**Kick-off: floor-standing oscillating spindle sander**

Cabinet shops, chair makers and school workshops sand curved and bevelled edges by hand or on bench machines that are too small. They need a floor-standing spindle sander with a tilting table. We plan 1,500 a year at a middle price: cost counts, but buyers expect a solid machine.

**Sanding**
- Takes the trade's sleeves: 1/4, 3/8, 1/2 and 5/8 inch, 152 mm long; 3/4, 1, 1 1/2, 2, 3 and 4 inch, 230 mm long.
- Largest sleeve's surface at 8 to 11 m/s; stroke at least 30 mm, 60 to 90 times a minute.
- Keeps speed against 60 N of drag on the largest sleeve. Any sleeve stands a 60 N push, 40 mm above the table.
- Work up to 140 mm thick on long sleeves, 75 mm on short ones.

**Table**
- At least 550 mm square, 880 to 1,100 mm above the floor.
- Tilts 45 degrees one way and at least 10 the other, with any sleeve.
- Holds 25 kg of work centred 150 mm from the spindle.
- Supports work close to whichever sleeve is fitted.

**Installation**
- Footprint within 420 mm square; mass up to 110 kg. Stands safely unbolted, but can be bolted down.
- 115 V, 60 Hz, 15 A outlet. The motor must be a stock type that owners can replace locally.
- Connects to a 4 inch (101.6 mm) hose and an extractor drawing 8.5 m³/min.
- Runs for hours in fine wood dust.
- Stop control easy to hit; start can be locked out.
- Sleeves and tools stow on the machine.

We machine, fabricate, paint and assemble in our own works. Regular suppliers cover castings, forgings, extrusions, pressings, plastics, rubber, gears, heat treatment and plating.

**Design reasoning**

**Two motions on one spindle**

The largest sleeve is 103.2 mm across its abrasive. A four-pole motor at 1,720 rpm gives it π × 0.1032 × 1,720 / 60 = 9.3 m/s; a two-pole motor would double that. So the spindle runs at motor speed and needs no ratio. A belt would only add pulleys, a tensioner and a side pull on the bearings. I hang the motor under the spindle, on its axis.

A 0.75 kW motor gives 4.16 N m. It is a NEMA 56C frame, sold everywhere, and takes 11 A.

Something must stroke. If the motor rode with the spindle, 12.5 kg would go up and down and its cord would flex 4,500 times an hour. I keep it still and let the main shaft's splined tail slide in a bronze bush, 22 mm long, in a stub shaft with its own two bearings. The flanks carry about 4 MPa at rated torque, under oil.

A second gearmotor for the stroke means more wiring and another thing to fail. A worm on the main shaft can do it. If the wheel stayed in the head, the worm would need its own bearings and a second sliding spline, or a longer stub shaft to sit on. So the wheel rides with the quill, and two links tie its crank pin to the head. The 19.05 mm crank gives a 38.1 mm stroke, and 23 teeth on a single-start worm give 1,720 / 23 = 75 strokes a minute.

I allow 330 N for weight, acceleration and friction. That is 6.3 N m at the crank and, at half efficiency, 0.55 N m from the spindle. The remaining 3.6 N m is 70 N at the largest sleeve.

The quill is 65 mm across and slides in two PTFE-lined bushes 71 mm apart between centres. A 12 mm guide pin stops it turning when a spindle is tightened. Spindles have a short B18 taper with a captive M24 nut, which seats the taper and draws it off again. The rubber drums go on a 19.05 mm spindle, where a top nut swells them into their sleeves. The 3 and 4 inch drums stand on steel cups that go down over the captive nut, 13 and 26 mm lower than the others. The 3/4 inch sleeve goes straight on that spindle. The four smaller ones have their own spindles and are pinched by a set screw.

**Oil above a motor**

The spline and the wheel's rim stay in 1.6 litres of oil, directly over the motor. A lip seal closes the pan round the stub shaft. If it wears, a V-ring throws the drips off the motor shaft, and a groove in the motor plate leads them outside the motor. The quill sweeps π/4 × 65² × 38.1 = 126 cm³ each stroke, so the breather is open both ways.

A welded cabinet won't hold a coupling in line. A turned tube, pressed on the pan's spigot, centres the motor plate on the stub shaft. The cabinet's bearers carry only weight and torque, through 14 mm holes round M10 bolts.

**A table that tilts round the sleeve**

With the tilt axis 60 mm below the surface, the opening would move 60 × sin 45° = 42 mm sideways at full tilt. I put the axis 4 mm under the top, where it moves 2.8 mm. No shaft can pass there, so the table hangs on two steel arcs of 110 mm radius that turn in iron cradles. Studs in arc slots stop it at 45 degrees forward and 15 back. A sprung pin finds level.

Two M10 knobs press the table's side plates against the cradles, 163 mm from the axis. Work of 25 kg at 150 mm asks 37 N m. With two rubbing faces a side and friction of 0.15, each knob must press with 37 / (4 × 0.15 × 0.163) = 380 N, which is under 1 N m by hand.

Dust goes down through the insert into a well in the head, and out through a port on the table's rear baffle. Pleated rubber shields close the room between head and table. The port's 95 mm bore passes 8.5 m³/min at 20 m/s.

**What each piece is made from**

The table is sand-cast iron, stress relieved and ground, with an 8 mm plate on ribs. The base is iron too, to put weight near the floor. The head would cost too much mass in iron: head and pan are an estimated 11 kg in aluminium and would be about 30, which takes the machine past 110 kg. I use A356, gravity die cast. The head's hollow cheeks and dust well need a sand core, and 1,500 a year doesn't justify a pressure die. Walls are mostly 5 to 6 mm.

The cabinet's shell is 1.5 mm sheet, laser cut, folded and welded, with no tools to pay for. Switch plate, switch box, dust port and knobs are moulded; the larger drums and the shields are pressed in rubber. Shafts are turned and ground, the drums' two cups turned from bar. The worm is case-hardened steel against a bronze wheel. I buy motor, switch, latch, bearings, wrapped bushes, seals, springs and fasteners.

Tools live behind a side door: four drums lie in slotted walls, spindles in a rubber seat, spare inserts in baskets. The wrench clings to the outside by a magnet.

**Order of assembly**

Cabinet onto base, then switch and cords. The quill is built with its gear and slid into the head from below; the pan follows, with stub shaft and centring tube, on two dowels. The head goes on the cabinet, and the motor is lifted up onto the tube and bolted where it then stands. Cradles, table, knobs and shields follow, then spindle, oil, tools and door.

**Against the memo**

- Sleeves: met, all ten.
- Surface speed, stroke and rate: met, at 9.3 m/s, 38.1 mm and 75 a minute.
- Drag: met by estimate, but with little to spare: 70 N at the hardest point of the stroke, less a few newtons for seals and bearings. The 330 N and the half efficiency are allowances, so the motor's current at 60 N of drag has to be measured before release.
- Side push: met on nine sleeves (73 MPa in the 3/8 inch rod, where C45 endures over 200), to be tested on the 1/4 inch one, where the sanding drag comes on top. At the bottom of the stroke 60 N acts 103 mm above the rod's foot: 60 × 103 / 25.1 = 246 MPa. That rod is 42CrMo4 with a 4 mm root fillet, but 100 N would give 410 MPa, so the manual says to press lightly. A snapped rod can hurt, so it is also quenched and tempered, and must be proven before release in a fatigue run at 100 N with drag.
- Work thickness: met, about 141 mm on long sleeves (the 4 inch one, which stands lowest) and 85 on short ones at the bottom of the stroke.
- Table size and height: met, 622 mm square and 995 mm high.
- Tilt: met, 45 and 15 degrees with every sleeve. Seated as high as the smaller drums, the two largest would have only 25 mm of sleeve below the table at the top of the stroke: the 4 inch sleeve would sand to 25 degrees and the 3 inch to 30, and beyond that the gap under the drum would open and shut at each stroke. At 45 degrees they need 50 and 37 mm. So the 4 inch drum is hollowed to sit 26 mm lower, over the captive nut, and the 3 inch one 13, which gives 51 and 38 mm. The 2 inch sleeve reaches 45 with only about 0.5 mm to spare. This and the 141 mm of work hold for sleeves centred on their drums; their length and setting still need a tolerance. The spindle's thread is cut 26 mm further down for the top nut to follow, and 26 mm of it stands bare above the nut on the 4 inch drum. At full tilt the 4 inch sleeve clears the insert by 2 mm and the table's cast throat by 1.6, which has to be checked on the first castings.
- Holding 25 kg: to be tested, since it rests on friction.
- Support close to the sleeve: met on a level table, partly missed on a tilted one. Five of the eight inserts have round openings, of 16, 32, 57, 82 and 108 mm, and leave 9 mm or less all round every sleeve on a level table. Without the 32 and 82 mm ones it would be 15 mm beside the 1 and 3 inch sleeves. A tilted table takes the three oval ones, which leave 9 mm or less at the sides of eight sizes, but still 15 mm beside the 1 and 3 inch sleeves, and more at the ends. That stays open: it needs ovals 32 and 82 mm wide, for which three basket slots have room, and a limit for the gap at the ends has to be agreed, since the memo gives none. The 3 inch drum lies 1 mm above the baskets, so these have only five slots, and the 32 and 82 mm inserts lie on the two stored ovals.
- Footprint: met, 381 mm square.
- Mass: met by estimate, 99 kg with oil and tooling, to be confirmed on the scales.
- Standing free: met. With 25 kg on the table's edge, 30 N m tips it and 180 holds it. Two holes take floor bolts.
- Supply and stock motor: met, 11 A from a 15 A outlet, and NEMA 56C.
- Hose: met, the port is 101.6 mm outside. Dust capture, and long running in dust, are to be tested.
- Stop and lock-out: met by a large paddle and a pull-out key. There is no brake, so the spindle runs down by itself.
- Stowage: met, with places for all ten sleeves, eight inserts, wrench and hex key.
- Middle price: not costed; parts and hours must be priced at 1,500 a year first.

design.py (build123d, millimetres) builds the pieces and their assembly, and ends with product, the parts list, where each made piece names the folder of its shop programs. Its other words: bodies: what moves as one, the first standing still; joins: how the copies of a body hold; joints: a tree, each at 0 in the pose drawn; stops: copies that meet at the end of a range; loops: pins that close a linkage; couples: gears, screws, belts and cables; springs: their two ends; order: each copy with the way it comes from, and how far; show: about six seconds of the product at work; comes_out: pulls right out; along: threaded on before the wire is fixed; slings: cloth or cord fast to two bodies; carries: the load of its use; yearly: how many are made in a year; spec: the ratings, loads, sizes and flows of such a product; drives: what moves each axis; tools: tool points with their payload; harnesses: wires and cables with their ends, holds and runs, cut to length; fills: oil, gas, sand, potting or vacuum in a vessel, not drawn. Part 1 of 5:

FILE: design.py
"""Floor-standing oscillating spindle sander with a tilting table, at the top of its stroke."""

from math import asin, atan2, cos, degrees, hypot, inf, pi, radians, sin, tan

from build123d import *


DRAFT = 1  # degrees, castings and mouldings
SLOPE = tan(radians(DRAFT))
CAST_R, DIE_R, IRON_STOCK, DIE_STOCK = 3, 2, 3, 2  # inside corners and machining stock, on sand castings and on die castings
SIDES, INCH = (1, -1), 25.4
CLEAR = {4: 4.5, 5: 5.5, 6: 6.6, 8: 9, 10: 11}  # screw: clearance hole
COARSE_PITCH = {4: 0.7, 5: 0.8, 6: 1, 8: 1.25, 10: 1.5}
CLINCH_HOLE = 5.4  # takes the shank of an M4 self-clinching nut
DRILL_POINT = 0.3  # its length, in diameters
EDGE_BREAK = 0.3  # on cut edges of sheet that a hand meets
UP, DOWN, RIGHT, LEFT, BACK, FRONT = (0, 0, 1), (0, 0, -1), (1, 0, 0), (-1, 0, 0), (0, 1, 0), (0, -1, 0)

# Base
BASE_H, BASE_BEVEL_Z, BASE_WALL, BASE_BOSS_H = 59, 46, 6, 24
BASE_PROUD, FOOT_PROUD, BASE_TOP_IN = 2.5, 4.5, 5  # from the cabinet's outline
FOOT_H, FOOT_X, FOOT_Y, FOOT_DRAFT = 7, 126, 130, 4
BASE_OPENING = (260, 220)
BASE_SCREWS = [(sx * 145, sy * 150) for sx in SIDES for sy in SIDES]
ANCHOR_HOLES = [(30, sy * 140) for sy in SIDES]
ANCHOR_POST_D = 32  # a post under each anchor stands on the floor, and takes the bolt's pull in compression
BASE_SINK_D, BASE_SINK_DEPTH = 14, 4.5  # mouths of the holes

# Cabinet
CAB_X, CAB_Y, CAB_H = 186, 183, 599  # half width, half depth, height of the shell
BEVEL_X, BEVEL_Y = 20, 22
BOW_PEAK, BOW_R = 15, 1700  # the front's two tangents meet BOW_PEAK ahead of its corners
FRONT_Y = CAB_Y + BOW_PEAK - BOW_R * (hypot(1, BOW_PEAK / (CAB_X - BEVEL_X)) - 1)
SKIN, SHEET, THIN, THICK = 1.5, 2, 1.5, 3  # the shell, and other sheet; every inside bend radius is one thickness
FLOOR_Z, WELD_GAP = BASE_H + SHEET, 0.15
SEAM_Z = BASE_H + CAB_H + 1
OPENING_Y, SILL_Z, HEADER_Z, JAMB, SILL_DEPTH, HEADER_DEPTH = 136, 83, 639, 20, 50, 15
FLOOR_SLOTS = [(-75, 90), (-45, 150), (-15, 180), (15, 180), (45, 150), (75, 90)]  # y, length
FLOOR_SLOT_W = 12
VENTS, VENT_L, VENT_W = [(-90, 556 + 12 * k) for k in range(8)], 120, 7  # the motor's air leaves at the back
FRAME_OPENING = (280, 310)
HEAD_SCREWS = [(sx * 158, sy * 85) for sx in SIDES for sy in SIDES]
CORD_X, CORD_Z, CORD_D, GLAND_HOLE = -135, 290, 7.8, 16.2
TIE_X, TIE_Z, TIE_MOUNT_H = 26, 356, 6  # where both cords are tied inside the front
MAINS_TIE_X, MAINS_TIES_Y = -110, (-70, 75)  # further ties of the mains cord, on the front and the left wall
BADGE_W, BADGE_H, BADGE_CORNER, BADGE_X, BADGE_Z = 106, 41, 5, 97, 116

# Storage
RACK_Y, RACK_BACK, RACK_FRONT, RACK_TOP_FRONT, RACK_FOOT = 111, 68, 180, 168, 113
RACK_STEP = 33  # lets the oil pan drop off its dowels and the spline
RACK_SLOTS = {101.6: (564, 108), 25.4: (480, 32), 38.1: (430, 45), 50.8: (320, 57), 76.2: (237, 83)}  # drum: z, width
EDGING_WALL, EDGING_LEG, EDGING_SHORT = 1.5, 4.5, 2
TAB_H, TAB_Z = 30, (161, 376)
SHELF_Z, SHELF_FRONT, SHELF_FLANGE = 134, 160, 19
SHELF_SCREW_X, SHELF_SCREW_Z = 78, 122  # the shelf lies on the sill, and comes out to let the motor through
BASKET_Y, BASKET_END_Y, BASKET_BACK, BASKET_H, BASKET_SLOT_Y = 62, 109, 70, 62, 92
BASKET_SLOT_Z, BASKET_PITCH, BASKET_SLOT_W, BASKET_SLOTS = 6, 11.5, 7, 5  # a slot has room for two inserts
STORED_INSERT_X = 95
SEAT_Y, SEAT_TOP, SEAT_DEPTH = 131, SHELF_Z - THIN, SHELF_FRONT - CAB_X + SILL_DEPTH
SOCKET_Z, SOCKET_PITCH = 109, 37
SOCKETS = [(k * SOCKET_PITCH, SOCKET_Z) for k in range(-2, 3)]  # y, z; one for each spindle
NUT_SOCKET, SLEEVE_SOCKET = (107, SOCKET_Z), (-105, 104)

# Door
DOOR_Y, DOOR_GAP, DOOR_DEPTH, DOOR_HINGE_DEPTH, DOOR_SWING = 133.5, 2, 15, 10, 111
DOOR_LIP = 8  # as wide as the brake's punch allows
DOOR_Z, DOOR_H = SILL_Z + DOOR_GAP, HEADER_Z - SILL_Z - 2 * DOOR_GAP
PIVOT_X, PIVOT_Y, PIVOT_D, PIVOT_BOSS_H, PIVOT_STEM_L = 178.5, 126, 6, 22, 16
PIVOT_STEM, PIVOT_PLAY, PIVOT_BOSS_AF, PIVOT_FLOOR, CLIP_GROOVE_D, CLIP_GROOVE_W = 4, 0.2, 10, 2, 3.2, 0.7  # DIN 6799 groove
LATCH_Y, LATCH_Z, LATCH_DROP = -61, 398, 26  # the latch's middle lies LATCH_DROP under its axis
LATCH_CUTOUT = (-11, 11, -54, 11)  # about its axis
LATCH_DEPTH, LATCH_BOSS_D, LATCH_BOSS_L, SADDLE_Y, SADDLE_L, SADDLE_DEPTH = 14, 21, 18, -25, 24, 10
CATCH_X, CATCH_T, CATCH_W, CATCH_TIP_W, CATCH_REACH = 162, 2.5, 18, 14, 43
CATCH_BENDS, CATCH_CRANK = (14, 28), 6.5  # from its axis
STRIKE_D, STRIKE_Z, STRIKE_SLOT = 6, 397, (141, 169)
STRIKE_X = CATCH_X + CATCH_T - CATCH_CRANK + STRIKE_D / 2
SPONGE_W, SPONGE_T, SPONGE_Z, LONG_SPONGE, SHORT_SPONGE = 10, 2, 117, 480, 235
STORED_X = CAB_X - THIN - SPONGE_T  # stored tools lie against the door's sponge

# Switch
SWITCH_Z, PLATE_W, PLATE_H, PLATE_PROUD, PLASTIC = 558, 78, 174, 2.5, 2
POCKET_W, POCKET_H, POCKET_DEPTH, POCKET_R = 72, 160, 16, 5
MOULD_R = PLASTIC / 2  # inside corners of the switch plate and box
SWITCH_W, SWITCH_H, SWITCH_UP, SWITCH_DEPTH = 38, 54, 45, 45
PADDLE_W, PADDLE_PIVOT, PADDLE_SWING = 66, (71, 6), 3
BUTTON_W, BUTTON_FOOT, BUTTON_TRAVEL = 34, 27, 3
SWITCH_TABS = [(x, z) for x in (-10, 10) for z in (-26, -38)]
BOX_W, BOX_H, BOX_DEPTH, BOX_POST = 118, 184, 62, 30
BOX_SCREWS = [(sx * 28, 10) for sx in SIDES]
BOX_WELL_D, BOX_SEAT_R = 11, 0.5  # the well that each screw goes down, and the corner beside its head
BOX_GLANDS, BOX_GLAND_DEPTH = (-18, 18), 38
LUG_X, LUG_T, LUG_UP, LUG_PITCH, LUG_HOLE_DEPTH = 40, 5, -25, 18, 8

# Motor, NEMA 56C face
BEARER_Z, BEARER_FLANGE, CROSS_BACK, CROSS_FRONT = 491, 21, 55, 86  # the cross member and the bracket that the motor plate hangs under
WALL_BRACKET_X, WALL_BRACKET_W = -142, 100
MOTOR_PLATE_T, REGISTER_DEPTH, REGISTER_PLAY, FLOAT_HOLE = 12, 5, 0.05, 14
PLATE_BOLTS = [(70, sy * 59) for sy in SIDES]
FAR_BOLTS = [(-156, sy * 25) for sy in SIDES]  # driven from below, behind the motor
MOTOR_PLATE_Y, MOTOR_PLATE_TAIL, WEEP_W, WEEP_DEPTH = 72, -176, 12, 7
MOTOR_SPIGOT_H, SLINGER_D, SLINGER_H, SLINGER_BORE, SLINGER_PRESS = 3.5, 22, 4.5, 15.3, 0.4  # V-ring VA-16, tight on the shaft, its lip pressed on the motor
MOTOR_Z = BEARER_Z - THICK - MOTOR_PLATE_T
MOTOR_D, MOTOR_L, MOTOR_SPIGOT, MOTOR_CIRCLE, MOTOR_THREAD = 160, 265, 114.3, 149.2, 9.525
MOTOR_SHAFT_D, MOTOR_SHAFT_L, MOTOR_KEYSEAT_L, SHAFT_IN_SPIDER = 15.875, 52, 37, 10
HUB_KEY, HUB_KEY_FLOOR, HUB_KEYWAY = 3 / 16 * INCH, 5.2, 10.1  # square key of a NEMA 56C shaft; its seats, from the axis
MOTOR_KEY_L, STUB_KEY_L, STUB_KEYSEAT_L = 3 / 4 * INCH, 5 / 8 * INCH, 19
MOTOR_HOLE, MOTOR_SINK, MOTOR_SINK_DEPTH, MOTOR_SCREW_L = 10.5, 18, 6, 3 / 4 * INCH
MOTOR_BOX_X, MOTOR_BOX_Z, MOTOR_BOX, MOTOR_LID_H = 82, -141, (100, 96), 37  # the terminal box
MOTOR_INLET = (72, -68, MOTOR_BOX_Z - 15)
GUARD_X, GUARD_Z, GUARD_H, GUARD_SCREW = 48, BEARER_Z + 2, 79, (79, 522)
HUB_D, HUB_BORE, HUB_L, HUB_GAP, JAW_H, JAW_ANGLE, JAW_BORE = 40, 15.9, 20, 16, 14, 36, 24  # jaw coupling of size 19
SPIDER_T, SPIDER_BORE, SPIDER_PIP_D, SPIDER_PIP_H = 12, 18, 3, 1.5
HUB_SCREW_D, HUB_SCREW_PITCH, HUB_SCREW_L = 7.94, INCH / 18, 9.5  # 5/16-18 x 3/8
KEY, KEY_DEPTH, KEYWAY_DEPTH, WORM_KEY_L = 5, 3, 2.3, 20  # DIN 6885
COUPLING_Z = MOTOR_Z + MOTOR_SHAFT_L - SHAFT_IN_SPIDER
LANTERN_Z, LANTERN_D, LANTERN_BORE, LANTERN_TIGHT, LANTERN_HOLE = MOTOR_Z + 6, 59, 52, 0.07, 8

# Oil pan and stub shaft
GASKET_T, GASKET_GAP = 1.2, 1  # as cut, and as squeezed
PAN_H, PAN_WALL, PAN_FLANGE, PAN_FLANGE_T = 76, 5, 15, 7
PAN_X, PAN_FRONT, PAN_BACK, PAN_R, PAN_FOOT_R = 74, -110, 114, 22, 12
PAN_Z = SEAM_Z - GASKET_GAP - PAN_H
PAN_SCREWS, PAN_THREAD_L = [(sx * x, y) for sx in SIDES for x, y in ((40, -117), (81, -65), (81, 0), (81, 65))], 14
PAN_BOLTS = [(sx * 55, 121) for sx in SIDES]  # their nuts stand in the head's well
PAN_DOWELS, DOWEL_D, DOWEL_SEAT_D, DOWEL_L = [(81, 32), (-81, -32)], 6, 5.97, 16  # they line the stub shaft up with the quill
DRAIN, DRAIN_Z, DRAIN_BOSS_D = (60, 20), PAN_Z - 12, 19
SIGHT, SIGHT_PAD, SIGHT_SEAT_D, SIGHT_THREAD_L = (PAN_X + PAN_FLANGE + 4, -32, 645), 26, 24, 12  # at the level of 1.6 litres
PAN_TOP, PAN_BOSS_Z, PAN_BOSS_D, PAN_CORED_D, PLUG_THREAD_L = PAN_Z + PAN_H, PAN_Z - 26, 61, 34, 11
PAN_SPIGOT_D, PAN_SPIGOT_L = 55, 11  # carries the lantern
PLUG_L, PLUG_PROUD = 14, 6
STUB_Z, STUB_TOP, STUB_D, STUB_BORE, STUB_BORE_Z = COUPLING_Z + HUB_GAP, 618, 25, 15, 557
STUB_BEARING_Z, SEAL_Z = 571, 599
SPLINES, SPLINE_ROOT, SPLINE_D, SPLINE_W, SPLINE_PLAY = 6, 11, 14, 3, 0.25  # ISO 14, 6 x 11 x 14; the play comes off the shaft
SPLINE_BUSH_D, SPLINE_BUSH_L, SPLINE_BUSH_TIGHT, DOG_D, DOG_FLATS, DOG_H = 19, 22, 0.04, 23, 17, 4
STUB_BEARING_D, STUB_BEARING_W, SEAL_D, SEAL_W = 47, 12, 40, 7  # 6005 and a 25 x 40 x 7 lip seal
SEAL_LEDGE_D, CARRIER_LEDGE_T = 36, 2  # the shoulders that the two lip seals are pressed down on
STUB_BEARINGS, STUB_BEARING_TOP = (STUB_BEARING_Z, STUB_BEARING_Z + STUB_BEARING_W), STUB_BEARING_Z + 2 * STUB_BEARING_W
BORE_GROOVE_D, BORE_GROOVE_W, BORE_RING_T = 49.5, 1.85, 1.75  # DIN 472

# Head; heights from the floor
HEAD_WALL, DECK_Z, DECK_LEAN, DECK_BACK = 6, 768, 15, 140
BACK_SLOPE_Z = (718, 674)
CHEEK_X, CHEEK_TOP, CHEEK_CROWN_R, CHEEK_CORNER_R, CHEEK_FRONT = 130, 852, 480, 62, 186
WELL_R, WELL_BACK, WELL_BACK_X, WELL_Z, WELL_LEAN = 87, 135, 82, 745, 13
HOUSING_X, HOUSING_BACK, HOUSING_TOP = 50, 101, 766
CEILING_Z = HOUSING_TOP - HEAD_WALL
COLUMN_D, COLUMN_TOP, COLUMN_DRAFT, COLUMN_RIB_D, COLUMN_RIB_R, BUSH_D, BUSH_L = 82, 874, 1.2, 11, 38, 70, 30
WIPER_D, WIPER_H, WIPER_LIP, WIPER_SEAT, CEILING_PAD, LUG_H = 75, 7, 10, 11, 1, 20
GUIDE_BOSS_D, GUIDE_BOSS_H, GUIDE_SINK = 22, 2, 17.92
PEDESTAL_X, PEDESTAL_Y, PEDESTAL_TOP, PEDESTAL_T = (92, 116), 36, 838, 16
ANVIL_BACK, ANVIL_Z = PEDESTAL_X[1] - 1, 816  # the pedestal's milled edge locates the cradle and backs its anvil
GUSSET_X, GUSSET_T, DECK_BOSS, DECK_BOSS_D, DECK_BOSS_H = 69, 8, (108, -62), 14, 8
CRADLE_SCREWS = [(103, sy * 24) for sy in SIDES]
BREATHER_Y, BREATHER_BOSS_D, BREATHER_BOSS_H, BREATHER_L, BREATHER_BORE = 86, 20, 7, 10, 6
KNOB_Z, KNOB_D, KNOB_BOLT, KNOB_LOBES = 828, 70, 80, 8
KNOB_THREAD_L, KNOB_SEAT_D, KNOB_BOSS_W, KNOB_WALL = 30, 14, 22, 3
KNOB_FACE, KNOB_BACK, KNOB_NECK = 10.5, -5, 18  # from the underside of the bolt's head
INDEX_Y, INDEX_Z, INDEX_D, INDEX_PULL, INDEX_SEAT_X = 55, 812, 8, 6, 183.5
INDEX_BORE, INDEX_DEPTH, INDEX_THREAD_L, INDEX_BOSS_W = 14.5, 42, 22, 25
INDEX_BUSH_AF, INDEX_BUSH_H, INDEX_BUSH_L, INDEX_BUSH_BORE = 18, 5, 19, 8.2
PORT_Z, PORT_D, PORT_BORE, PORT_L, PORT_FLANGE = 918, 101.6, 95, 58, (134, 108, 3)  # 4 inch hose
PORT_SCREWS = [(sx * 55, sz * 42) for sx in SIDES for sz in SIDES]

# Worm gear and crank
STROKE, LINK_L, LINK_T, LINK_X, PIN_D, LINK_BUSH_D = 38.1, 83, 6, 24, 8, 10
CRANK, PIN_SEAT_D, ANCHOR_SEAT_D = STROKE / 2, PIN_D - 0.02, PIN_D - 0.03
MODULE, TEETH, PRESSURE_ANGLE, BACKLASH = 3, 23, 20, 0.3
WORM_PD, WORM_L, WORM_BORE, SPACER_BORE, SPACER_LEAD_IN = 36, 30, 17, 17.03, 3
LEAD_ANGLE = asin(MODULE / WORM_PD)
LEAD = pi * MODULE / cos(LEAD_ANGLE)
WHEEL_PD, WHEEL_D = TEETH * LEAD / pi, 78
WHEEL_Y, WHEEL_Z, WHEEL_W, JOURNAL_D = (WORM_PD + WHEEL_PD) / 2, 682, 24, 54  # the rim stays in the oil, and the mesh dips at each stroke
ANCHOR_Z = WHEEL_Z - CRANK + LINK_L
BRACKET_X, BRACKET_T, BRACKET_TOP_Y, BRACKET_SCREW_Y, BRACKET_THREAD_L = 13, 10, (27, 62), (40, 57), 12
BRACKET_DOWEL_Y, BRACKET_DOWEL_D, BRACKET_DOWEL_L, BRACKET_DOWEL_SEAT, BRACKET_DOWEL_HOLE = (32, 49), 4, 20, 3.97, 4.01
CARRIER_T, GUIDE_Y, GUIDE_D, GUIDE_L, GUIDE_SLOT_W, GUIDE_THREAD_L = 10, -54, 12, 165, 12.1, 15
GUIDE_WASHER_T, TOMMY_D, TOMMY_UP = 1.5, 4, 30
GUIDE_FOOT_D, GUIDE_SOCKET_D, GUIDE_SOCKET_DEPTH = 23, 12.03, 14  # the boss in the oil pan
FORK_SCREWS = [(sx * 20, 72) for sx in SIDES]
CEILING_PADS, PAD_W = [(FORK_SCREWS[0][1], 64), (GUIDE_Y, 18)], 16  # y, length

# Quill, main shaft, cap and lock
QUILL_D, QUILL_Z, QUILL_TOP = 65, 756, 914
CARRIER_Z, CARRIER_SPIGOT_D, CARRIER_SPIGOT_H = QUILL_Z - CARRIER_T, 46.96, 2
LOWER_BEARING_Z = QUILL_Z + CARRIER_SPIGOT_H
CARRIER_SCREW_R, CAP_SCREW_R = 28, 29.25
UPPER_BEARING_Z, TAIL_Z = 897, STUB_TOP - SPLINE_BUSH_L
QUILL_BORE, QUILL_THREAD_L, SHAFT_D, FINE_PITCH = 40, 12, 30, 1.5
UPPER_BEARING, LOWER_BEARING = (25, 52, 15), (20, 47, 14)  # 6205 and 6204: bore, outside, width
SEAT_OVER, LAND_D, RELIEF_L, RELIEF_UNDER = 0.01, 24.95, 2, 0.6  # k5 seats; what the bearings pass over; grinding reliefs
RING_GROOVE_D, RING_GROOVE_W, SHAFT_RING_T = 23.9, 1.3, 1.2  # DIN 471 for 25
NOSE_Z, NOSE_D, NOSE_L, LOCK_FLATS = 946, 24, 17, 21  # M24 x 1.5
TAPER_D, TAPER, TAPER_L = 17.78, 0.05, 32  # B18 short taper
CAP_D, CAP_INSIDE, CAP_H, CAP_T, CAP_BORE = 95, 90.5, 50, 4, 25.6
CAP_TOP = QUILL_TOP + CAP_T
SLIDE_W, SLIDE_T, LOCK_TRAVEL, LOCK_LUG_Y, LOCK_LUG_W = 34, 2, 13, -44, 10
KEYHOLE_D, SLIDE_END = 26.5, 8
COVER_W, COVER_H, COVER_FRONT, COVER_BACK, COVER_EAR_R, COVER_CORNER = 41, 11, -26, 35.5, 6, 3
NOTCH_W, NOTCH_Y, LOCK_PIN_D, LOCK_PIN_UP, LOCK_PIN_SEAT = 20, -20, 4, 7, 6

# Spindles, drums, inserts
ARBOR_D, ARBOR_TOP, NECK_D, FLANGE_D, CENTRE_D, TOP_CENTRE_D = 19.05, 1220, 20, 22, 4, 2.5
ARBOR_PITCH, ARBOR_THREAD_L = INCH / 16, 54  # 3/4-16, down to the top of the lowest drum
FLANGE_UP, NECK_UP, COLLAR_UP = 3, 7, 12  # from the shaft's nose
NUT_AF, NUT_H, NUT_LIP, TOP_NUT_AF, TOP_NUT_H, NUT_RELIEF = 30, 25, 4, 25, 16, (24.4, 3)
NUT_OIL_D, NUT_OIL_Z = 5, 20
RING_H, COLLAR_D, COLLAR_H, COLLAR_BORE, COLLAR_SEAT, PINCH_UP = 8, 26, 20, 18, 8, 14
RING_D, COLLAR_PLAY = 26, 0.05  # a collar slips on, and is turned until the cross holes meet
COLLAR_PIN_D, COLLAR_PIN_BORE, COLLAR_PIN_L, COLLAR_PIN_UP = 4, 2.4, 26, 4  # the spring pin carries the pull that draws the taper
DRUM_Z = NOSE_Z + COLLAR_UP + RING_H
DRUM_L, DRUM_BORE, DRUM_PLATE_T, PIP_D = 238, 19.2, 3, 4
DRUM_PIPS = {101.6: 32, 76.2: 27, 50.8: 17}  # drums with end plates: radius of the two pips
DRUM_PLATES = {101.6: 99, 76.2: 65, 50.8: 47}  # their diameters
DRUM_CORES = {101.6: (30, 22), 76.2: (24, 14)}  # radius and size of six cored holes
DRUM_SINK, CUP_BORE, CUP_D = {101.6: 26, 76.2: 13}, 37, 41  # these drums sit so much lower, on a cup that goes over the coupling nut
SLEEVE_L, SMALL_SLEEVE_L, SLEEVE_T = 230, 152, 0.8
SEAM_PITCH, SEAM_W, SEAM_DEPTH = {101.6: 115, 76.2: 115, 50.8: 90, 38.1: 95, 25.4: 65}, 0.6, 0.25  # drum: pitch of its sleeve's seam
SMALL_SPINDLES, COLLAR_MOUTHS = (15.88, 12.7, 9.52, 6.35), (COLLAR_BORE, 14.5, 11.5, 8.5)
ROOT_R, ROOT_ROOM = dict(zip(SMALL_SPINDLES, (0.6, 2, 3.5, 4))), 1.8  # the fillet at each rod's foot, and its room in the collar
INSERT_D, INSERT_T, INSERT_SLOT_W, INSERT_WEB, INSERT_PIN_Y, INSERT_PIN_D, INSERT_PIN_L = 175, 3, 5.5, 8, 87, 4, 16
LEVEL_SCREWS = [(sx * 58.5, sy * 49.5) for sx in SIDES for sy in SIDES]
WRENCH_L, WRENCH_T, WRENCH_AT, HEX_KEY_AF = 190, 4, (-90, 585), 3
WRENCH_MAGNET_AT, KEY_MAGNET_AT, HEX_KEY_AT = (0, -117), (-60, -110), (-66, -142)  # from the wrench's jaw

# Table and trunnions
TABLE_W, TABLE_Z, TABLE_CLIP, TABLE_T, RIM_H, RIM_T, TABLE_BEVEL = 622, 995, 41, 8, 36, 8, 3
RIM_BEVEL_L, RIM_BEVEL_H, RIM_BEVEL_DEPTH = 430, 16, 3.5  # a stopped bevel along the foot of each side
RIB_H, RIB_T = 20, 6  # from the top
RECESS_D, RECESS_BORED, RECESS_DEPTH, THROAT_D, RELIEF_W = 176, 5, 12, 136, 96
LEVEL_LUG_W, LEVEL_LUG_H, LEVEL_BOSS_H = 13, 3, 9  # over and under the ledge, at each levelling screw
TILT_Z, TILT_FORWARD, TILT_BACK = TABLE_Z - 4, 45, 15
PAD_DROP = TILT_Z - (TABLE_Z - RIB_H)  # drops are measured down from the tilt axis
TRUNNION_X, TRUNNION_T, TRUNNION_R, EAR_Y, EAR_H, EAR_SCREW_Y, EAR_THREAD_L = 113.5, 11.5, 110, 143, 10, 124, 12
EAR_DOWEL_Y, EAR_DOWEL_D, EAR_DOWEL_L, EAR_DOWEL_SEAT, EAR_DOWEL_HOLE, EAR_SLOT_L = 135, 5, 20, 4.99, 5.03, 11  # two dowels place each trunnion
UPRIGHT_PLAY, ANVIL_PLAY, ANVIL_LEAD_IN = 0.6, 0.2, 2  # the anvils alone hold the table endwise
STUD_R, STUD_D, STUD_SLOT_W = 95, 10, 10.3
CRADLE_Y, CRADLE_FOOT_X, CRADLE_FOOT_T, CRADLE_WEB_X, CRADLE_STOCK, UPRIGHT_Y, UPRIGHT_T, SPOT_D = 36, 95, 10, 111, 2, 13, 12, 14
SIDE_X, SIDE_Y, SIDE_DROP, SIDE_R = TRUNNION_X + TRUNNION_T, 152, 191, 70
STUD_X, ANVIL_X = TRUNNION_X - UPRIGHT_PLAY, SIDE_X - ANVIL_PLAY  # the cradle's two machined faces
SIDE_FLANGE, SIDE_FLANGE_DROP = 24, 92
SIDE_SCREWS = [(-75, -36), (0, -36), (75, -36)]  # the left plate shifts on them to square the table on its index
SCALE_R, SCALE_STEP, POINTER_T = 114, 5, 1
SCALE_TICKS = [(angle, 6 if angle % 15 else 10) for angle in range(-TILT_BACK, TILT_FORWARD + 1, SCALE_STEP)]
BAFFLE_X, FRONT_BAFFLE_DROP, BAFFLE_SCREW_X, FRONT_SCREW_DROPS = 121, 45, 111, (25, 37)  # the wrench passes under it at the top of the stroke
REAR_BAFFLE_DROP, REAR_SCREW_DROPS = 145, (26, 80)  # it carries the dust port
BAFFLE_Y = SIDE_Y - THICK
RUBBER, FRONT_FOLDS, REAR_FOLDS, SHIELD_X, SHIELD_TAB_X, SHIELD_TOP = 1.5, 9, 7, 124, 102, 962
STRIP_L, STRIP_W, STRIP_SCREW_X = 164, 14, (-70, 0, 70)
FRONT_STRIP_Y, REAR_STRIP_Z, TOP_STRIP_Z, MAGNET_Z, MAGNET_T = -122, 730, 854, 954, 1.5


# ---------------------------------------------------------------- sketches and features


def outline(plane, points):
    """A polygon on a plane; a third number rounds that corner."""
    with BuildSketch(plane) as sketch:
        turn = sum(a[0] * b[1] - b[0] * a[1] for a, b in zip(points, points[1:] + points[:1]))
        Polygon(*[p[:2] for p in (points if turn > 0 else points[::-1])], align=None)
        for u, v, *radius in points:
            if radius and radius[0] > 0:
                fillet(sketch.vertices().sort_by_distance((u, v, 0))[0], radius[0])
    return sketch.sketch


def inset(points, by, closed=True):
    """The same line moved to its left, which is inward on an anticlockwise outline."""
    moved, count = [], len(points)
    for k, (u, v, *radius) in enumerate(points):
        before = (Vector(u, v) - Vector(points[k - 1][:2])).normalized()
        after = (Vector(points[(k + 1) % count][:2]) - Vector(u, v)).normalized()
        if not closed and k in (0, count - 1):
            before = after = after if k == 0 else before
        step = (before + after) * (by / (1 + before.dot(after)))
        radius = [r - by if before.cross(after).Z > 0 else r + by for r in radius]
        moved.append((u - step.Y, v + step.X, *radius))
    return moved


def folded(plane, points, thickness):
    """The section of a bent sheet, whose metal lies to the left of the line."""
    return outline(plane, points + inset(points, thickness, closed=False)[::-1])


def deburred(sheet, thickness):
    """A sheet piece with its outline and openings broken on both faces; round holes stay square."""
    with BuildPart() as piece:
        add(sheet)
        normals = {}
        for face in piece.faces():
            for edge in face.edges():
                normals.setdefault(edge, []).append(face.normal_at(edge @ 0.5))
        square = [edge for edge, sides in normals.items() if sides[0].dot(sides[-1]) < 0.5 and not edge.is_closed]
        chamfer([edge for edge in square if edge.length > thickness + EDGE_BREAK], EDGE_BREAK)
    return piece.part


def both_halves(points):
    """A symmetric outline from its right half, given from front to back."""
    return points + [(-u, *rest) for u, *rest in points[::-1] if u]


def oblong(u0, u1, v0, v1, *radius):
    return [(u0, v0, *radius), (u1, v0, *radius), (u1, v1, *radius), (u0, v1, *radius)]


def centred(width, height, *radius):
    return oblong(-width / 2, width / 2, -height / 2, height / 2, *radius)


def polar(radius, angle):
    return radius * cos(radians(angle)), radius * sin(radians(angle))


def level(z):
    return Plane.XY.offset(z)


def across(x):
    """The plane of y and z at x."""
    return Plane.YZ.offset(x)


def facing(y):
    """The plane of x and z at y; it looks to the front."""
    return Plane.XZ.offset(-y)


def block(x0, x1, y0, y1, z0, z1, mode=Mode.ADD):
    with Locations(((x0 + x1) / 2, (y0 + y1) / 2, (z0 + z1) / 2)):
        Box(abs(x1 - x0), abs(y1 - y0), abs(z1 - z0), mode=mode)


def bosses(diameter, places, way, length, draft=0, mode=Mode.ADD):
    """Round bosses that start at each place and run the given way."""
    standing = (Align.CENTER, Align.CENTER, Align.MIN)
    with Locations(*[Plane(place, z_dir=way) for place in places]):
        if draft:
            Cone(diameter / 2, diameter / 2 - length * tan(radians(draft)), length, align=standing, mode=mode)
        else:
            Cylinder(diameter / 2, length, align=standing, mode=mode)


def cast_boss(diameter, place, way, length, root=0, rounding=1, draft=3):
    """A drafted boss with a rounded end; root is its fillet to a flat wall."""
    spread, tip = diameter + 2 * root + 1, diameter - 2 * length * tan(radians(draft))
    foot = [(0, -1), (spread, -1), (spread, 0)] if root else [(0, 0)]
    with BuildPart() as boss:
        turned([*foot, (diameter, 0, root), (tip, length, rounding), (0, length)])
    return Plane(place, z_dir=way) * boss.part


def cast_bosses(diameter, places, way, length, root=CAST_R):
    add([cast_boss(diameter, place, way, length, root) for place in places])


def blended(body, radius, mode=Mode.ADD, above=-inf):
    """Adds or cuts a body, and rounds the edges that this makes, or those above a height."""
    add(body, mode=mode)
    fillet([edge for edge in edges(Select.NEW) if edge.center().Z > above], radius)


def holes(diameter, places, way, depth):
    bosses(diameter, places, way, depth, mode=Mode.SUBTRACT)


def drilled_holes(diameter, places, way, depth):
    """Holes that end in the drill's point."""
    with BuildPart() as drill:
        turned([(0, 0), (diameter, 0), (diameter, depth), (0, depth + DRILL_POINT * diameter)])
    add([Plane(place, z_dir=way) * drill.part for place in places], mode=Mode.SUBTRACT)


def tapped_holes(size, places, way, length):
    """Blind threads, drilled three pitches deeper."""
    holes(size, places, way, length)
    holes(round(size - COARSE_PITCH[size], 1), places, way, length + 3 * COARSE_PITCH[size])


def on(z, points):
    return [(x, y, z) for x, y in points]


def turned(profile, mode=Mode.ADD):
    """Revolves (diameter, z) points about the z axis."""
    revolve(outline(Plane.XZ, [(d / 2, *rest) for d, *rest in profile]), Axis.Z, mode=mode)


def thread_relief(size, shoulder, way, pitch=None):
    """The diameter of a thread's relief, and its two ends; way is 1 if the thread lies above the shoulder."""
    pitch = pitch or COARSE_PITCH[size]
    return round(size - 1.4 * pitch, 1), shoulder, shoulder + way * round(1.7 * pitch)


def thread_end(size, shoulder, end, pitch=None):
    """(diameter, z) points from a shoulder to a threaded end: relief, thread and chamfer."""
    way = 1 if end > shoulder else -1
    core, _, relief = thread_relief(size, shoulder, way, pitch)
    return [(core, shoulder), (core, relief), (size, relief), (size, end - way * (size - core) / 2), (core, end), (0, end)]


def tapered(plan, z0, z1, lean, rounding=0):
    """A body with that plan at z1 and so many degrees of draft: a positive lean widens it toward z0."""
    with BuildPart() as body:
        loft([outline(level(z0), inset(plan, -lean * SLOPE * abs(z1 - z0))), outline(level(z1), plan)], ruled=True)
        if rounding:
            fillet(body.edges().group_by(Axis.Z)[-1 if z1 > z0 else 0], rounding)
    return body.part


def hexagon(flats, z, height, mode=Mode.ADD):
    extrude(outline(level(z), [polar(flats / 2 / cos(pi / 6), 60 * k) for k in range(6)]), height, mode=mode)


def chamfered_hexagon(flats, height):
    """The first feature of a nut or a bolt's head."""
    edge = 0.06 * flats
    hexagon(flats, 0, height)
    turned([(0, 0), (0.97 * flats, 0), (1.17 * flats, edge), (1.17 * flats, height - edge), (0.97 * flats, height), (0, height)], Mode.INTERSECT)


def obround(plane, centre, length, width, angle=90):
    with BuildSketch(plane) as sketch:
        with Locations(centre):
            SlotOverall(length, width, rotation=angle)
    return sketch.sketch


def arc_slot(plane, centre, radius, start, sweep, width):
    with BuildSketch(plane) as sketch:
        with BuildLine(mode=Mode.PRIVATE):
            path = CenterArc(centre, radius, start, sweep)
        SlotArc(path, width)
    return sketch.sketch


def keyseat(floor, z, length, width):
    """A seat for a parallel key on the +x side of a shaft."""
    extrude(obround(across(floor), (0, z), length, width), width, mode=Mode.SUBTRACT)


def spline_hole(z):
    """The straight-sided spline that the main shaft slides in."""
    with BuildSketch(level(z)) as sketch:
        with PolarLocations(SPLINE_D / 2, SPLINES):
            Rectangle(SPLINE_D / 2, SPLINE_W)
        Circle(SPLINE_D / 2, mode=Mode.INTERSECT)
        Circle(SPLINE_ROOT / 2)
    return sketch.sketch


def bow(plane, crest, by=0):
    """The circle of the cabinet's bowed front, whose crest lies at v = crest; by moves it inward."""
    with BuildSketch(plane) as sketch:
        with Locations((0, crest + BOW_R)):
            Circle(BOW_R - by)
    return sketch.sketch


# ---------------------------------------------------------------- base and cabinet

FOLD = 2 * SKIN
CAB_PLAN = both_halves([(0, -CAB_Y - BOW_PEAK, BOW_R), (CAB_X - BEVEL_X, -CAB_Y, FOLD), (CAB_X, BEVEL_Y - CAB_Y, FOLD),
                        (CAB_X, CAB_Y - BEVEL_Y, FOLD), (CAB_X - BEVEL_X, CAB_Y, FOLD)])


def base_plan(z, by, corner):
    return outline(level(z), [(u, v, corner if abs(u) > 1 else r) for u, v, r in inset(CAB_PLAN, by)])


def base_hollow(top):
    """The room inside the skirt, and the opening over it that the motor's air comes through."""
    wall, ceiling = BASE_WALL - BASE_PROUD, BASE_H - BASE_WALL
    steps = [(-IRON_STOCK, wall - 0.2), (BASE_BEVEL_Z - 2, wall + 1.5), (ceiling - 1.5, wall + 6), (ceiling, wall + 8.5)]
    with BuildPart() as hollow:
        loft([base_plan(z, by, 8) for z, by in steps], ruled=True)
        extrude(outline(level(ceiling), centred(*BASE_OPENING, 30)), top - ceiling, taper=2 * DRAFT)
    return hollow.part


def base_casting():
    """Parted at the skirt's lower edge; stock lies on the top, and under the feet and the anchor posts."""
    stock, top = IRON_STOCK, BASE_H + IRON_STOCK
    with BuildPart() as base:
        # four corner feet, which stand a little proud and run out into the skirt
        extrude(base_plan(FOOT_H, -FOOT_PROUD, 7), BASE_BEVEL_Z - FOOT_H, taper=FOOT_DRAFT)
        extrude(base_plan(FOOT_H, -FOOT_PROUD, 7), -FOOT_H - stock, taper=DRAFT)
        for plane, half in ((Plane.XZ, FOOT_X), (Plane.YZ, FOOT_Y)):
            gap = both_halves([(half + 8, -FOOT_H), (half, FOOT_H), (half + 2, BASE_H)])
            extrude(outline(plane, gap), 2 * CAB_X, both=True, mode=Mode.SUBTRACT)
        extrude(base_plan(FOOT_H, -BASE_PROUD, 5), top - FOOT_H, taper=1.2 * DRAFT)
        # the bevel round the top
        rise = (BASE_PROUD + BASE_TOP_IN - SLOPE * (BASE_BEVEL_Z - FOOT_H)) / (BASE_H - BASE_BEVEL_Z)
        loft([base_plan(z, BASE_TOP_IN + rise * (z - BASE_H), 4) for z in (-stock, top)], ruled=True, mode=Mode.INTERSECT)
        add(base_hollow(top), mode=Mode.SUBTRACT)
        cast_bosses(24, on(BASE_H - BASE_WALL, BASE_SCREWS), DOWN, BASE_BOSS_H - BASE_WALL)
        cast_bosses(ANCHOR_POST_D, on(BASE_H - BASE_WALL, ANCHOR_HOLES), DOWN, BASE_H - BASE_WALL + stock)
    return base.part


def make_base():
    with BuildPart() as base:
        add(base_casting())
        block(-2 * CAB_X, 2 * CAB_X, -2 * CAB_Y, 2 * CAB_Y, 0, BASE_H, Mode.INTERSECT)
        holes(10, on(BASE_H, BASE_SCREWS), DOWN, BASE_BOSS_H)
        holes(CLEAR[10], on(BASE_H, ANCHOR_HOLES), DOWN, BASE_H)
        drilled_holes(BASE_SINK_D, on(BASE_H, BASE_SCREWS + ANCHOR_HOLES), DOWN, BASE_SINK_DEPTH)
    return base.part


def cabinet_front():
    line = [(-CAB_X, 0), *CAB_PLAN[-2:], *CAB_PLAN[:3], (CAB_X, -OPENING_Y, FOLD), (CAB_X - JAMB, -OPENING_Y)]
    with BuildPart() as shell:
        extrude(folded(Plane.XY, line, SKIN), CAB_H)
        window = Plane((0, 2 * SHEET - CAB_Y, SWITCH_Z - BASE_H), RIGHT, FRONT)
        # the fillet behind the switch plate's rim centres the plate in this window
        extrude(outline(window, inset(centred(POCKET_W, POCKET_H, POCKET_R), -MOULD_R)), BOW_PEAK, mode=Mode.SUBTRACT)
    return shell.part


def make_cabinet_front():
    return deburred(cabinet_front(), SKIN)


def cabinet_back():
    line = [(CAB_X - JAMB, OPENING_Y), (CAB_X, OPENING_Y, FOLD), *CAB_PLAN[3:7], (-CAB_X, 0)]
    with BuildPart() as shell:
        extrude(folded(Plane.XY, line, SKIN), CAB_H)
        holes(GLAND_HOLE, [(CORD_X, CAB_Y, CORD_Z - BASE_H)], FRONT, SKIN)
        for x, z in VENTS:
            extrude(obround(facing(CAB_Y), (x, z - BASE_H), VENT_L, VENT_W, 0), SKIN, mode=Mode.SUBTRACT)
    return shell.part


def make_cabinet_back():
    return deburred(cabinet_back(), SKIN)


def door_rail(line):
    """A folded rail between the jambs, with the hole for a door pivot."""
    with BuildPart() as rail:
        extrude(folded(Plane.XZ, line, SKIN), OPENING_Y, both=True)
        holes(PIVOT_D + PIVOT_PLAY, [(PIVOT_X - CAB_X, PIVOT_Y, -SHEET)], UP, 2 * SHEET)
    return rail.part


def door_sill():
    """Its upstand backs the spindle seat and carries the shelf; the stored spindles pass through it."""
    with BuildPart() as sill:
        add(door_rail([(0, BASE_H - SILL_Z), (0, 0, FOLD), (-SILL_DEPTH, 0, SKIN), (-SILL_DEPTH, SEAT_TOP - SILL_Z)]))
        for diameter, places in ((NUT_AF, SOCKETS), (round(ARBOR_D + 2), [SLEEVE_SOCKET])):
            holes(diameter, [(-SILL_DEPTH, y, z - SILL_Z) for y, z in places], LEFT, SKIN)
    return sill.part


def make_door_sill():
    return deburred(door_sill(), SKIN)


def door_header():
    return door_rail([(-HEADER_DEPTH, 0), (0, 0, FOLD), (0, BASE_H + CAB_H - HEADER_Z)])


def make_door_header():
    return deburred(door_header(), SKIN)


def within_shell():
    """The plan of a plate inside the cabinet, with a tongue between the jambs."""
    with BuildSketch() as plan:
        add(outline(Plane.XY, inset(CAB_PLAN, SKIN + WELD_GAP)))
        for side in SIDES:
            corner = oblong(CAB_X - JAMB - WELD_GAP, CAB_X, side * (OPENING_Y - WELD_GAP), side * CAB_Y)
            add(outline(Plane.XY, corner), mode=Mode.SUBTRACT)
    return plan.sketch


def cabinet_floor():
    with BuildPart() as floor:
        extrude(within_shell(), SHEET)
        for y, length in FLOOR_SLOTS:
            extrude(obround(Plane.XY, (0, y), length, FLOOR_SLOT_W, 0), SHEET, mode=Mode.SUBTRACT)
        holes(CLEAR[10], on(0, BASE_SCREWS + ANCHOR_HOLES), UP, SHEET)
    return floor.part


def make_cabinet_floor():
    return deburred(cabinet_floor(), SHEET)


def make_top_frame():
    with BuildPart() as frame:
        extrude(within_shell(), THICK)
        extrude(outline(Plane.XY, centred(*FRAME_OPENING, 20)), THICK, mode=Mode.SUBTRACT)
        holes(CLEAR[10], on(0, HEAD_SCREWS), UP, THICK)
    return frame.part


def make_rack_wall():
    """Drawn with the machine's x and z; it steps back for the spindle seat, the header and the oil pan."""
    top, (high, _) = SEAM_Z - THICK, RACK_SLOTS[101.6]
    sill, pan = CAB_X - SILL_DEPTH - SKIN, PAN_X + PAN_FLANGE + 4
    (back, front), slot = STRIKE_SLOT, CLEAR[STRIKE_D]
    with BuildPart() as wall:
        extrude(outline(Plane.XZ, [(RACK_BACK, RACK_FOOT), (sill, RACK_FOOT), (sill, SEAT_TOP), (SHELF_FRONT, SEAT_TOP),
                                   (RACK_FRONT, SEAT_TOP + RACK_FRONT - SHELF_FRONT, 8), (RACK_FRONT, high), (RACK_TOP_FRONT, high),
                                   (RACK_TOP_FRONT, top), (pan, top), (pan, top - RACK_STEP), (RACK_BACK, top - RACK_STEP)]), SHEET / 2, both=True)
        for drum, (z, width) in RACK_SLOTS.items():
            extrude(obround(Plane.XZ, (stored_x(drum) + width / 2, z), 2 * width, width, 0), SHEET, both=True, mode=Mode.SUBTRACT)
        # the strike bolt's slot, and its way in from the drum slot above
        block(back, front, -SHEET, SHEET, STRIKE_Z - slot / 2, STRIKE_Z + slot / 2, Mode.SUBTRACT)
        block(front - slot, front, -SHEET, SHEET, STRIKE_Z, RACK_SLOTS[38.1][0], Mode.SUBTRACT)
        holes(CLEAR[5], [(GUARD_SCREW[0], -SHEET, GUARD_SCREW[1])], BACK, 2 * SHEET)
        holes(CLINCH_HOLE, [(SHELF_SCREW_X, -SHEET, SHELF_SCREW_Z)], BACK, 2 * SHEET)
    return wall.part


def make_rack_tab():
    """Ties a rack wall to its jamb. The door shuts against the two at the front."""
    with BuildPart() as tab:
        extrude(outline(Plane.YZ, centred(OPENING_Y - RACK_Y - SHEET, TAB_H)), -THICK)
    return tab.part


def stored_x(drum):
    return STORED_X - drum / 2 - SLEEVE_T


def make_edging(drum):
    """U-section trim round a rack slot, about the slot's centre; under the header its upper end is shorter."""
    width, mouth = RACK_SLOTS[drum][1], RACK_FRONT - EDGING_SHORT - stored_x(drum)
    with BuildPart() as trim:
        def band(grow):
            return obround(Plane.XZ, (width / 2, 0), 2 * (width + grow), width + 2 * grow, 0)
        extrude(band(EDGING_LEG), SHEET / 2 + EDGING_WALL, both=True)
        extrude(band(2 * EDGING_LEG), SHEET / 2, both=True, mode=Mode.SUBTRACT)
        extrude(band(0), SHEET / 2, both=True)
        extrude(band(-EDGING_WALL), 2 * SHEET, both=True, mode=Mode.SUBTRACT)
        split(bisect_by=across(mouth), keep=Keep.BOTTOM)
        if drum == max(RACK_SLOTS):
            block(mouth + RACK_TOP_FRONT - RACK_FRONT, mouth, -2 * SHEET, 2 * SHEET, 0, width, Mode.SUBTRACT)
    return trim.part

def make_shelf():
    with BuildPart() as shelf:
        line = [(RACK_Y, -SHELF_FLANGE), (RACK_Y, 0, 2 * THIN), (-RACK_Y, 0, 2 * THIN), (-RACK_Y, -SHELF_FLANGE)]
        extrude(folded(across(RACK_BACK), line, THIN), SHELF_FRONT - SEAT_DEPTH - 2 * SKIN - RACK_BACK)
        block(RACK_BACK, SHELF_FRONT, 3 * THIN - RACK_Y, RACK_Y - 3 * THIN, -THIN, 0)
        holes(CLEAR[4], [(SHELF_SCREW_X, -RACK_Y, SHELF_SCREW_Z - SHELF_Z)], BACK, 2 * RACK_Y)
    return shelf.part


def make_basket():
    """A slotted U on the shelf; the inserts slide into a pair of them. Its legs end at y = 0."""
    half, depth = (SHELF_FRONT - BASKET_BACK) / 2, BASKET_END_Y - BASKET_Y
    with BuildPart() as basket:
        extrude(folded(Plane.XY, [(-half, 0), (-half, -depth, 2 * THIN), (half, -depth, 2 * THIN), (half, 0)], THIN), BASKET_H)
        for k in range(BASKET_SLOTS):
            z = BASKET_SLOT_Z + k * BASKET_PITCH
            block(-half, half, -depth, BASKET_SLOT_Y - BASKET_END_Y, z, z + BASKET_SLOT_W, Mode.SUBTRACT)
    return basket.part


def make_spindle_seat():
    """A rubber block whose sockets grip the spindles' nuts; drawn with the machine's y and z."""
    with BuildPart() as seat:
        with BuildSketch(Plane.YZ):
            with Locations((0, (SILL_Z + SEAT_TOP) / 2)):
                Rectangle(2 * SEAT_Y, SEAT_TOP - SILL_Z)
            for flats, places in ((NUT_AF, SOCKETS), (TOP_NUT_AF, [NUT_SOCKET])):
                with Locations(*places):
                    RegularPolygon(flats / 2 - 0.2, 6, major_radius=False, rotation=30, mode=Mode.SUBTRACT)
            with Locations(SLEEVE_SOCKET):
                Circle(ARBOR_D / 2 + SLEEVE_T - 0.3, mode=Mode.SUBTRACT)
        extrude(amount=-SEAT_DEPTH)
        chamfer(seat.edges().filter_by(Axis.Y).group_by(Axis.Z)[0].sort_by(Axis.X)[0], SKIN)  # clears the sill's bend
    return seat.part


def make_cross_member():
    """An angle between the rack walls; its top is z = 0. The room behind it is open, so that the oil pan comes down through it."""
    with BuildPart() as member:
        extrude(folded(Plane.XZ, [(CROSS_FRONT, -BEARER_FLANGE), (CROSS_FRONT, 0, 2 * THICK), (CROSS_BACK, 0)], THICK), RACK_Y, both=True)
        holes(FLOAT_HOLE, on(0, PLATE_BOLTS), DOWN, THICK)  # the motor plate goes where the lantern centres it
    return member.part


def make_motor_bracket():
    """An angle on the left wall, for the motor plate's tail; the top of its level leg is z = 0."""
    wall = SKIN - CAB_X
    with BuildPart() as bracket:
        extrude(folded(Plane.XZ, [(wall, BEARER_FLANGE), (wall, -THICK, 2 * THICK), (WALL_BRACKET_X, -THICK)], THICK), WALL_BRACKET_W / 2, both=True)
        holes(CLEAR[10], on(0, FAR_BOLTS), DOWN, THICK)
    return bracket.part


def make_coupling_guard():
    half, reach = RACK_Y + SHEET + THIN, GUARD_SCREW[0] + 6
    back = GUARD_X - THIN
    with BuildPart() as guard:
        extrude(folded(Plane.XY, [(reach, half), (back, half, 2 * THIN), (back, -half, 2 * THIN), (reach, -half)], THIN), GUARD_H)
        block(RACK_BACK + 2, reach, -half, half, GUARD_SCREW[1] - GUARD_Z + 6, GUARD_H, Mode.SUBTRACT)  # room for the largest drum
        holes(3.2, [(GUARD_SCREW[0], -half, GUARD_SCREW[1] - GUARD_Z)], BACK, 2 * half)
    return guard.part


def make_badge_plate():
    with BuildPart() as badge:
        extrude(outline(facing(BOW_PEAK), oblong(BADGE_X - BADGE_W / 2, BADGE_X + BADGE_W / 2, -BADGE_H / 2, BADGE_H / 2, BADGE_CORNER)), 2 * BOW_PEAK)
        extrude(bow(Plane.XY, 0, -SHEET), BADGE_H, both=True, mode=Mode.INTERSECT)
        extrude(bow(Plane.XY, 0), BADGE_H, both=True, mode=Mode.SUBTRACT)
    return badge.part


# ---------------------------------------------------------------- door and latch


def make_door():
    """A shallow pan with a return lip on all but its hinged edge: its face is x = 0, its lower edge z = 0."""
    fold, slit = 2 * THIN, 0.5
    relief, between_lips = fold + slit, DOOR_Y - DOOR_LIP - THIN
    with BuildPart() as door:
        sides = [(-DOOR_DEPTH, DOOR_LIP - DOOR_Y), (-DOOR_DEPTH, -DOOR_Y, fold), (0, -DOOR_Y, fold), (0, DOOR_Y, fold), (-DOOR_HINGE_DEPTH, DOOR_Y)]
        extrude(folded(level(relief), sides, THIN), DOOR_H / 2 - relief)
        # the end flange is folded last, by a punch that passes between the sides; it and the face reach on to close the corners
        lip = [(-DOOR_DEPTH, DOOR_LIP), (-DOOR_DEPTH, 0, fold)]
        extrude(folded(Plane.XZ, [*lip, (0, 0, fold), (0, DOOR_LIP)], THIN), between_lips, both=True)
        extrude(folded(Plane.XZ, [*lip, (-relief, 0)], THIN), DOOR_Y - relief, both=True)
        block(relief - DOOR_DEPTH, -relief, -DOOR_Y, DOOR_Y, 0, THIN)
        for side in SIDES:
            block(-THIN, 0, side * (between_lips + THIN), side * (DOOR_Y - fold), 1, relief)
        mitre = Plane((-DOOR_DEPTH, -DOOR_Y, 0), (0, 1, 1), RIGHT)
        extrude(outline(mitre, oblong((fold + relief) * cos(pi / 4), 2 * DOOR_LIP, *[side * slit * cos(pi / 4) for side in SIDES])), THIN, mode=Mode.SUBTRACT)
        holes(PIVOT_D + 0.1, [(PIVOT_X - CAB_X, PIVOT_Y, 0)], UP, THIN)
        mirror(about=level(DOOR_H / 2))
        cutout = Plane((0, LATCH_Y, LATCH_Z - DOOR_Z), BACK, RIGHT)
        extrude(outline(cutout, oblong(*LATCH_CUTOUT)), -THIN, mode=Mode.SUBTRACT)
    return door.part


def make_door_pin():
    """The lower pivot; its collar carries the door on the sill."""
    with BuildPart() as pin:
        turned([(0, -4), (PIVOT_D - 2, -4), (PIVOT_D, -3), (PIVOT_D, 0), (9, 0), (9, DOOR_GAP), (PIVOT_D, DOOR_GAP), (PIVOT_D, 8), (0, 8)])
    return pin.part


def make_pivot_boss():
    with BuildPart() as boss:
        chamfered_hexagon(PIVOT_BOSS_AF, PIVOT_BOSS_H)
        turned([(8.6, PIVOT_BOSS_H), (12, PIVOT_BOSS_H - 1.7), (12, PIVOT_BOSS_H)], Mode.SUBTRACT)
        holes(PIVOT_D + PIVOT_PLAY, [(0, 0, PIVOT_BOSS_H)], DOWN, PIVOT_BOSS_H - PIVOT_FLOOR)
        holes(PIVOT_STEM + PIVOT_PLAY, [(0, 0, 0)], UP, PIVOT_FLOOR)
    return boss.part


def make_door_pivot():
    """The sprung upper pivot, from the underside of its boss; it is pulled down to take the door off."""
    with BuildPart() as pin:
        turned([(0, -5), (PIVOT_STEM, -5), (PIVOT_STEM, -CLIP_GROOVE_W), (CLIP_GROOVE_D, -CLIP_GROOVE_W), (CLIP_GROOVE_D, 0), (PIVOT_STEM, 0),
                (PIVOT_STEM, PIVOT_STEM_L), (PIVOT_D, PIVOT_STEM_L), (PIVOT_D, 28), (PIVOT_D - 2, 29), (0, 29)])
    return pin.part


def make_latch_body():
    """Lift-and-turn latch: the door's face is z = 0, the turning axis is z."""
    left, right, bottom, _ = LATCH_CUTOUT
    with BuildPart() as body:
        extrude(obround(Plane.XY, (0, -LATCH_DROP), 94, 32), 4)
        chamfer(body.edges().group_by(Axis.Z)[-1], 2.5)
        extrude(outline(Plane.XY, inset(oblong(*LATCH_CUTOUT, 2), 0.1)), -2 * THIN)
        extrude(outline(Plane.XY, inset(oblong(left, right, bottom, SADDLE_Y - SADDLE_L / 2, 2), 0.5)), -LATCH_DEPTH)
        fillet(body.edges().group_by(Axis.Z)[0], 1)
        block(left + 1, right - 1, SADDLE_Y - SADDLE_L, 0, -SADDLE_DEPTH, 0)
        bosses(LATCH_BOSS_D, [(0, 0, 0)], DOWN, LATCH_BOSS_L)
        extrude(obround(level(1), (0, -LATCH_DROP - 3), 78, 21), 3, mode=Mode.SUBTRACT)
        holes(14.1, [(0, 0, 1)], DOWN, LATCH_BOSS_L + 1)
        holes(4, [(0, SADDLE_Y, -SADDLE_DEPTH)], UP, 8)
    return body.part


def make_latch_clamp():
    """The latch's own saddle; its screw presses it on the inside of the door."""
    back = -SADDLE_DEPTH - SHEET
    with BuildPart() as clamp:
        extrude(folded(facing(SADDLE_Y), [(-13.5, -THIN), (-13.5, back, 2.5), (13.5, back, 2.5), (13.5, -THIN)], THIN), SADDLE_L / 2, both=True)
        holes(CLEAR[4], [(0, SADDLE_Y, back)], UP, THIN)
    return clamp.part


def make_latch_barrel():
    seat, collar = CATCH_X + CATCH_T - CAB_X, -LATCH_BOSS_L - 0.1
    with BuildPart() as barrel:
        turned([(0, seat), (18, seat), (18, collar), (14, collar), (14, 1.1), (17, 1.1), (17, 4), (0, 4)])
        block(-3, 3, 1, 7, 4, 7)
        block(-4, 4, -4, 4, seat - CATCH_T + 0.2, seat)
        holes(5, [(0, 0, seat - CATCH_T)], UP, 13)
    return barrel.part


def make_latch_lever():
    with BuildPart() as lever:
        extrude(obround(level(4.4), (0, -LATCH_DROP - 3), 76, 20), 4.6)
        fillet(lever.edges().group_by(Axis.Z)[-1], 2)
        extrude(obround(level(1.2), (0, -LATCH_DROP - 19), 44, 20), 3.2)
        extrude(outline(Plane.YZ, [(3, 4.4), (10, 4.4), (10, 8)]), 10, both=True, mode=Mode.SUBTRACT)
        block(-3.1, 3.1, -1, 10, 4, 8.2, Mode.SUBTRACT)
    return lever.part


def make_latch_catch():
    """Cranked away from the door; its tip rides up behind the round shank of the strike bolt."""
    (first, second), half, tip = CATCH_BENDS, CATCH_W / 2, CATCH_TIP_W / 2
    with BuildPart() as catch:
        extrude(folded(Plane.XZ, [(-CATCH_REACH, -CATCH_CRANK), (-second, -CATCH_CRANK, 2 * CATCH_T), (-first, 0, CATCH_T), (0, 0)], CATCH_T), half, both=True)
        plan = [(0, half), (-second - 2, half), (-CATCH_REACH, tip, 2)]
        extrude(outline(Plane.XY, plan + [(x, -y, *radius) for x, y, *radius in plan[::-1]]), 2 * CATCH_CRANK, both=True, mode=Mode.INTERSECT)
        bosses(CATCH_W, [(0, 0, 0)], UP, CATCH_T)
        block(-4.05, 4.05, -4.05, 4.05, 0, CATCH_T, Mode.SUBTRACT)
    return catch.part
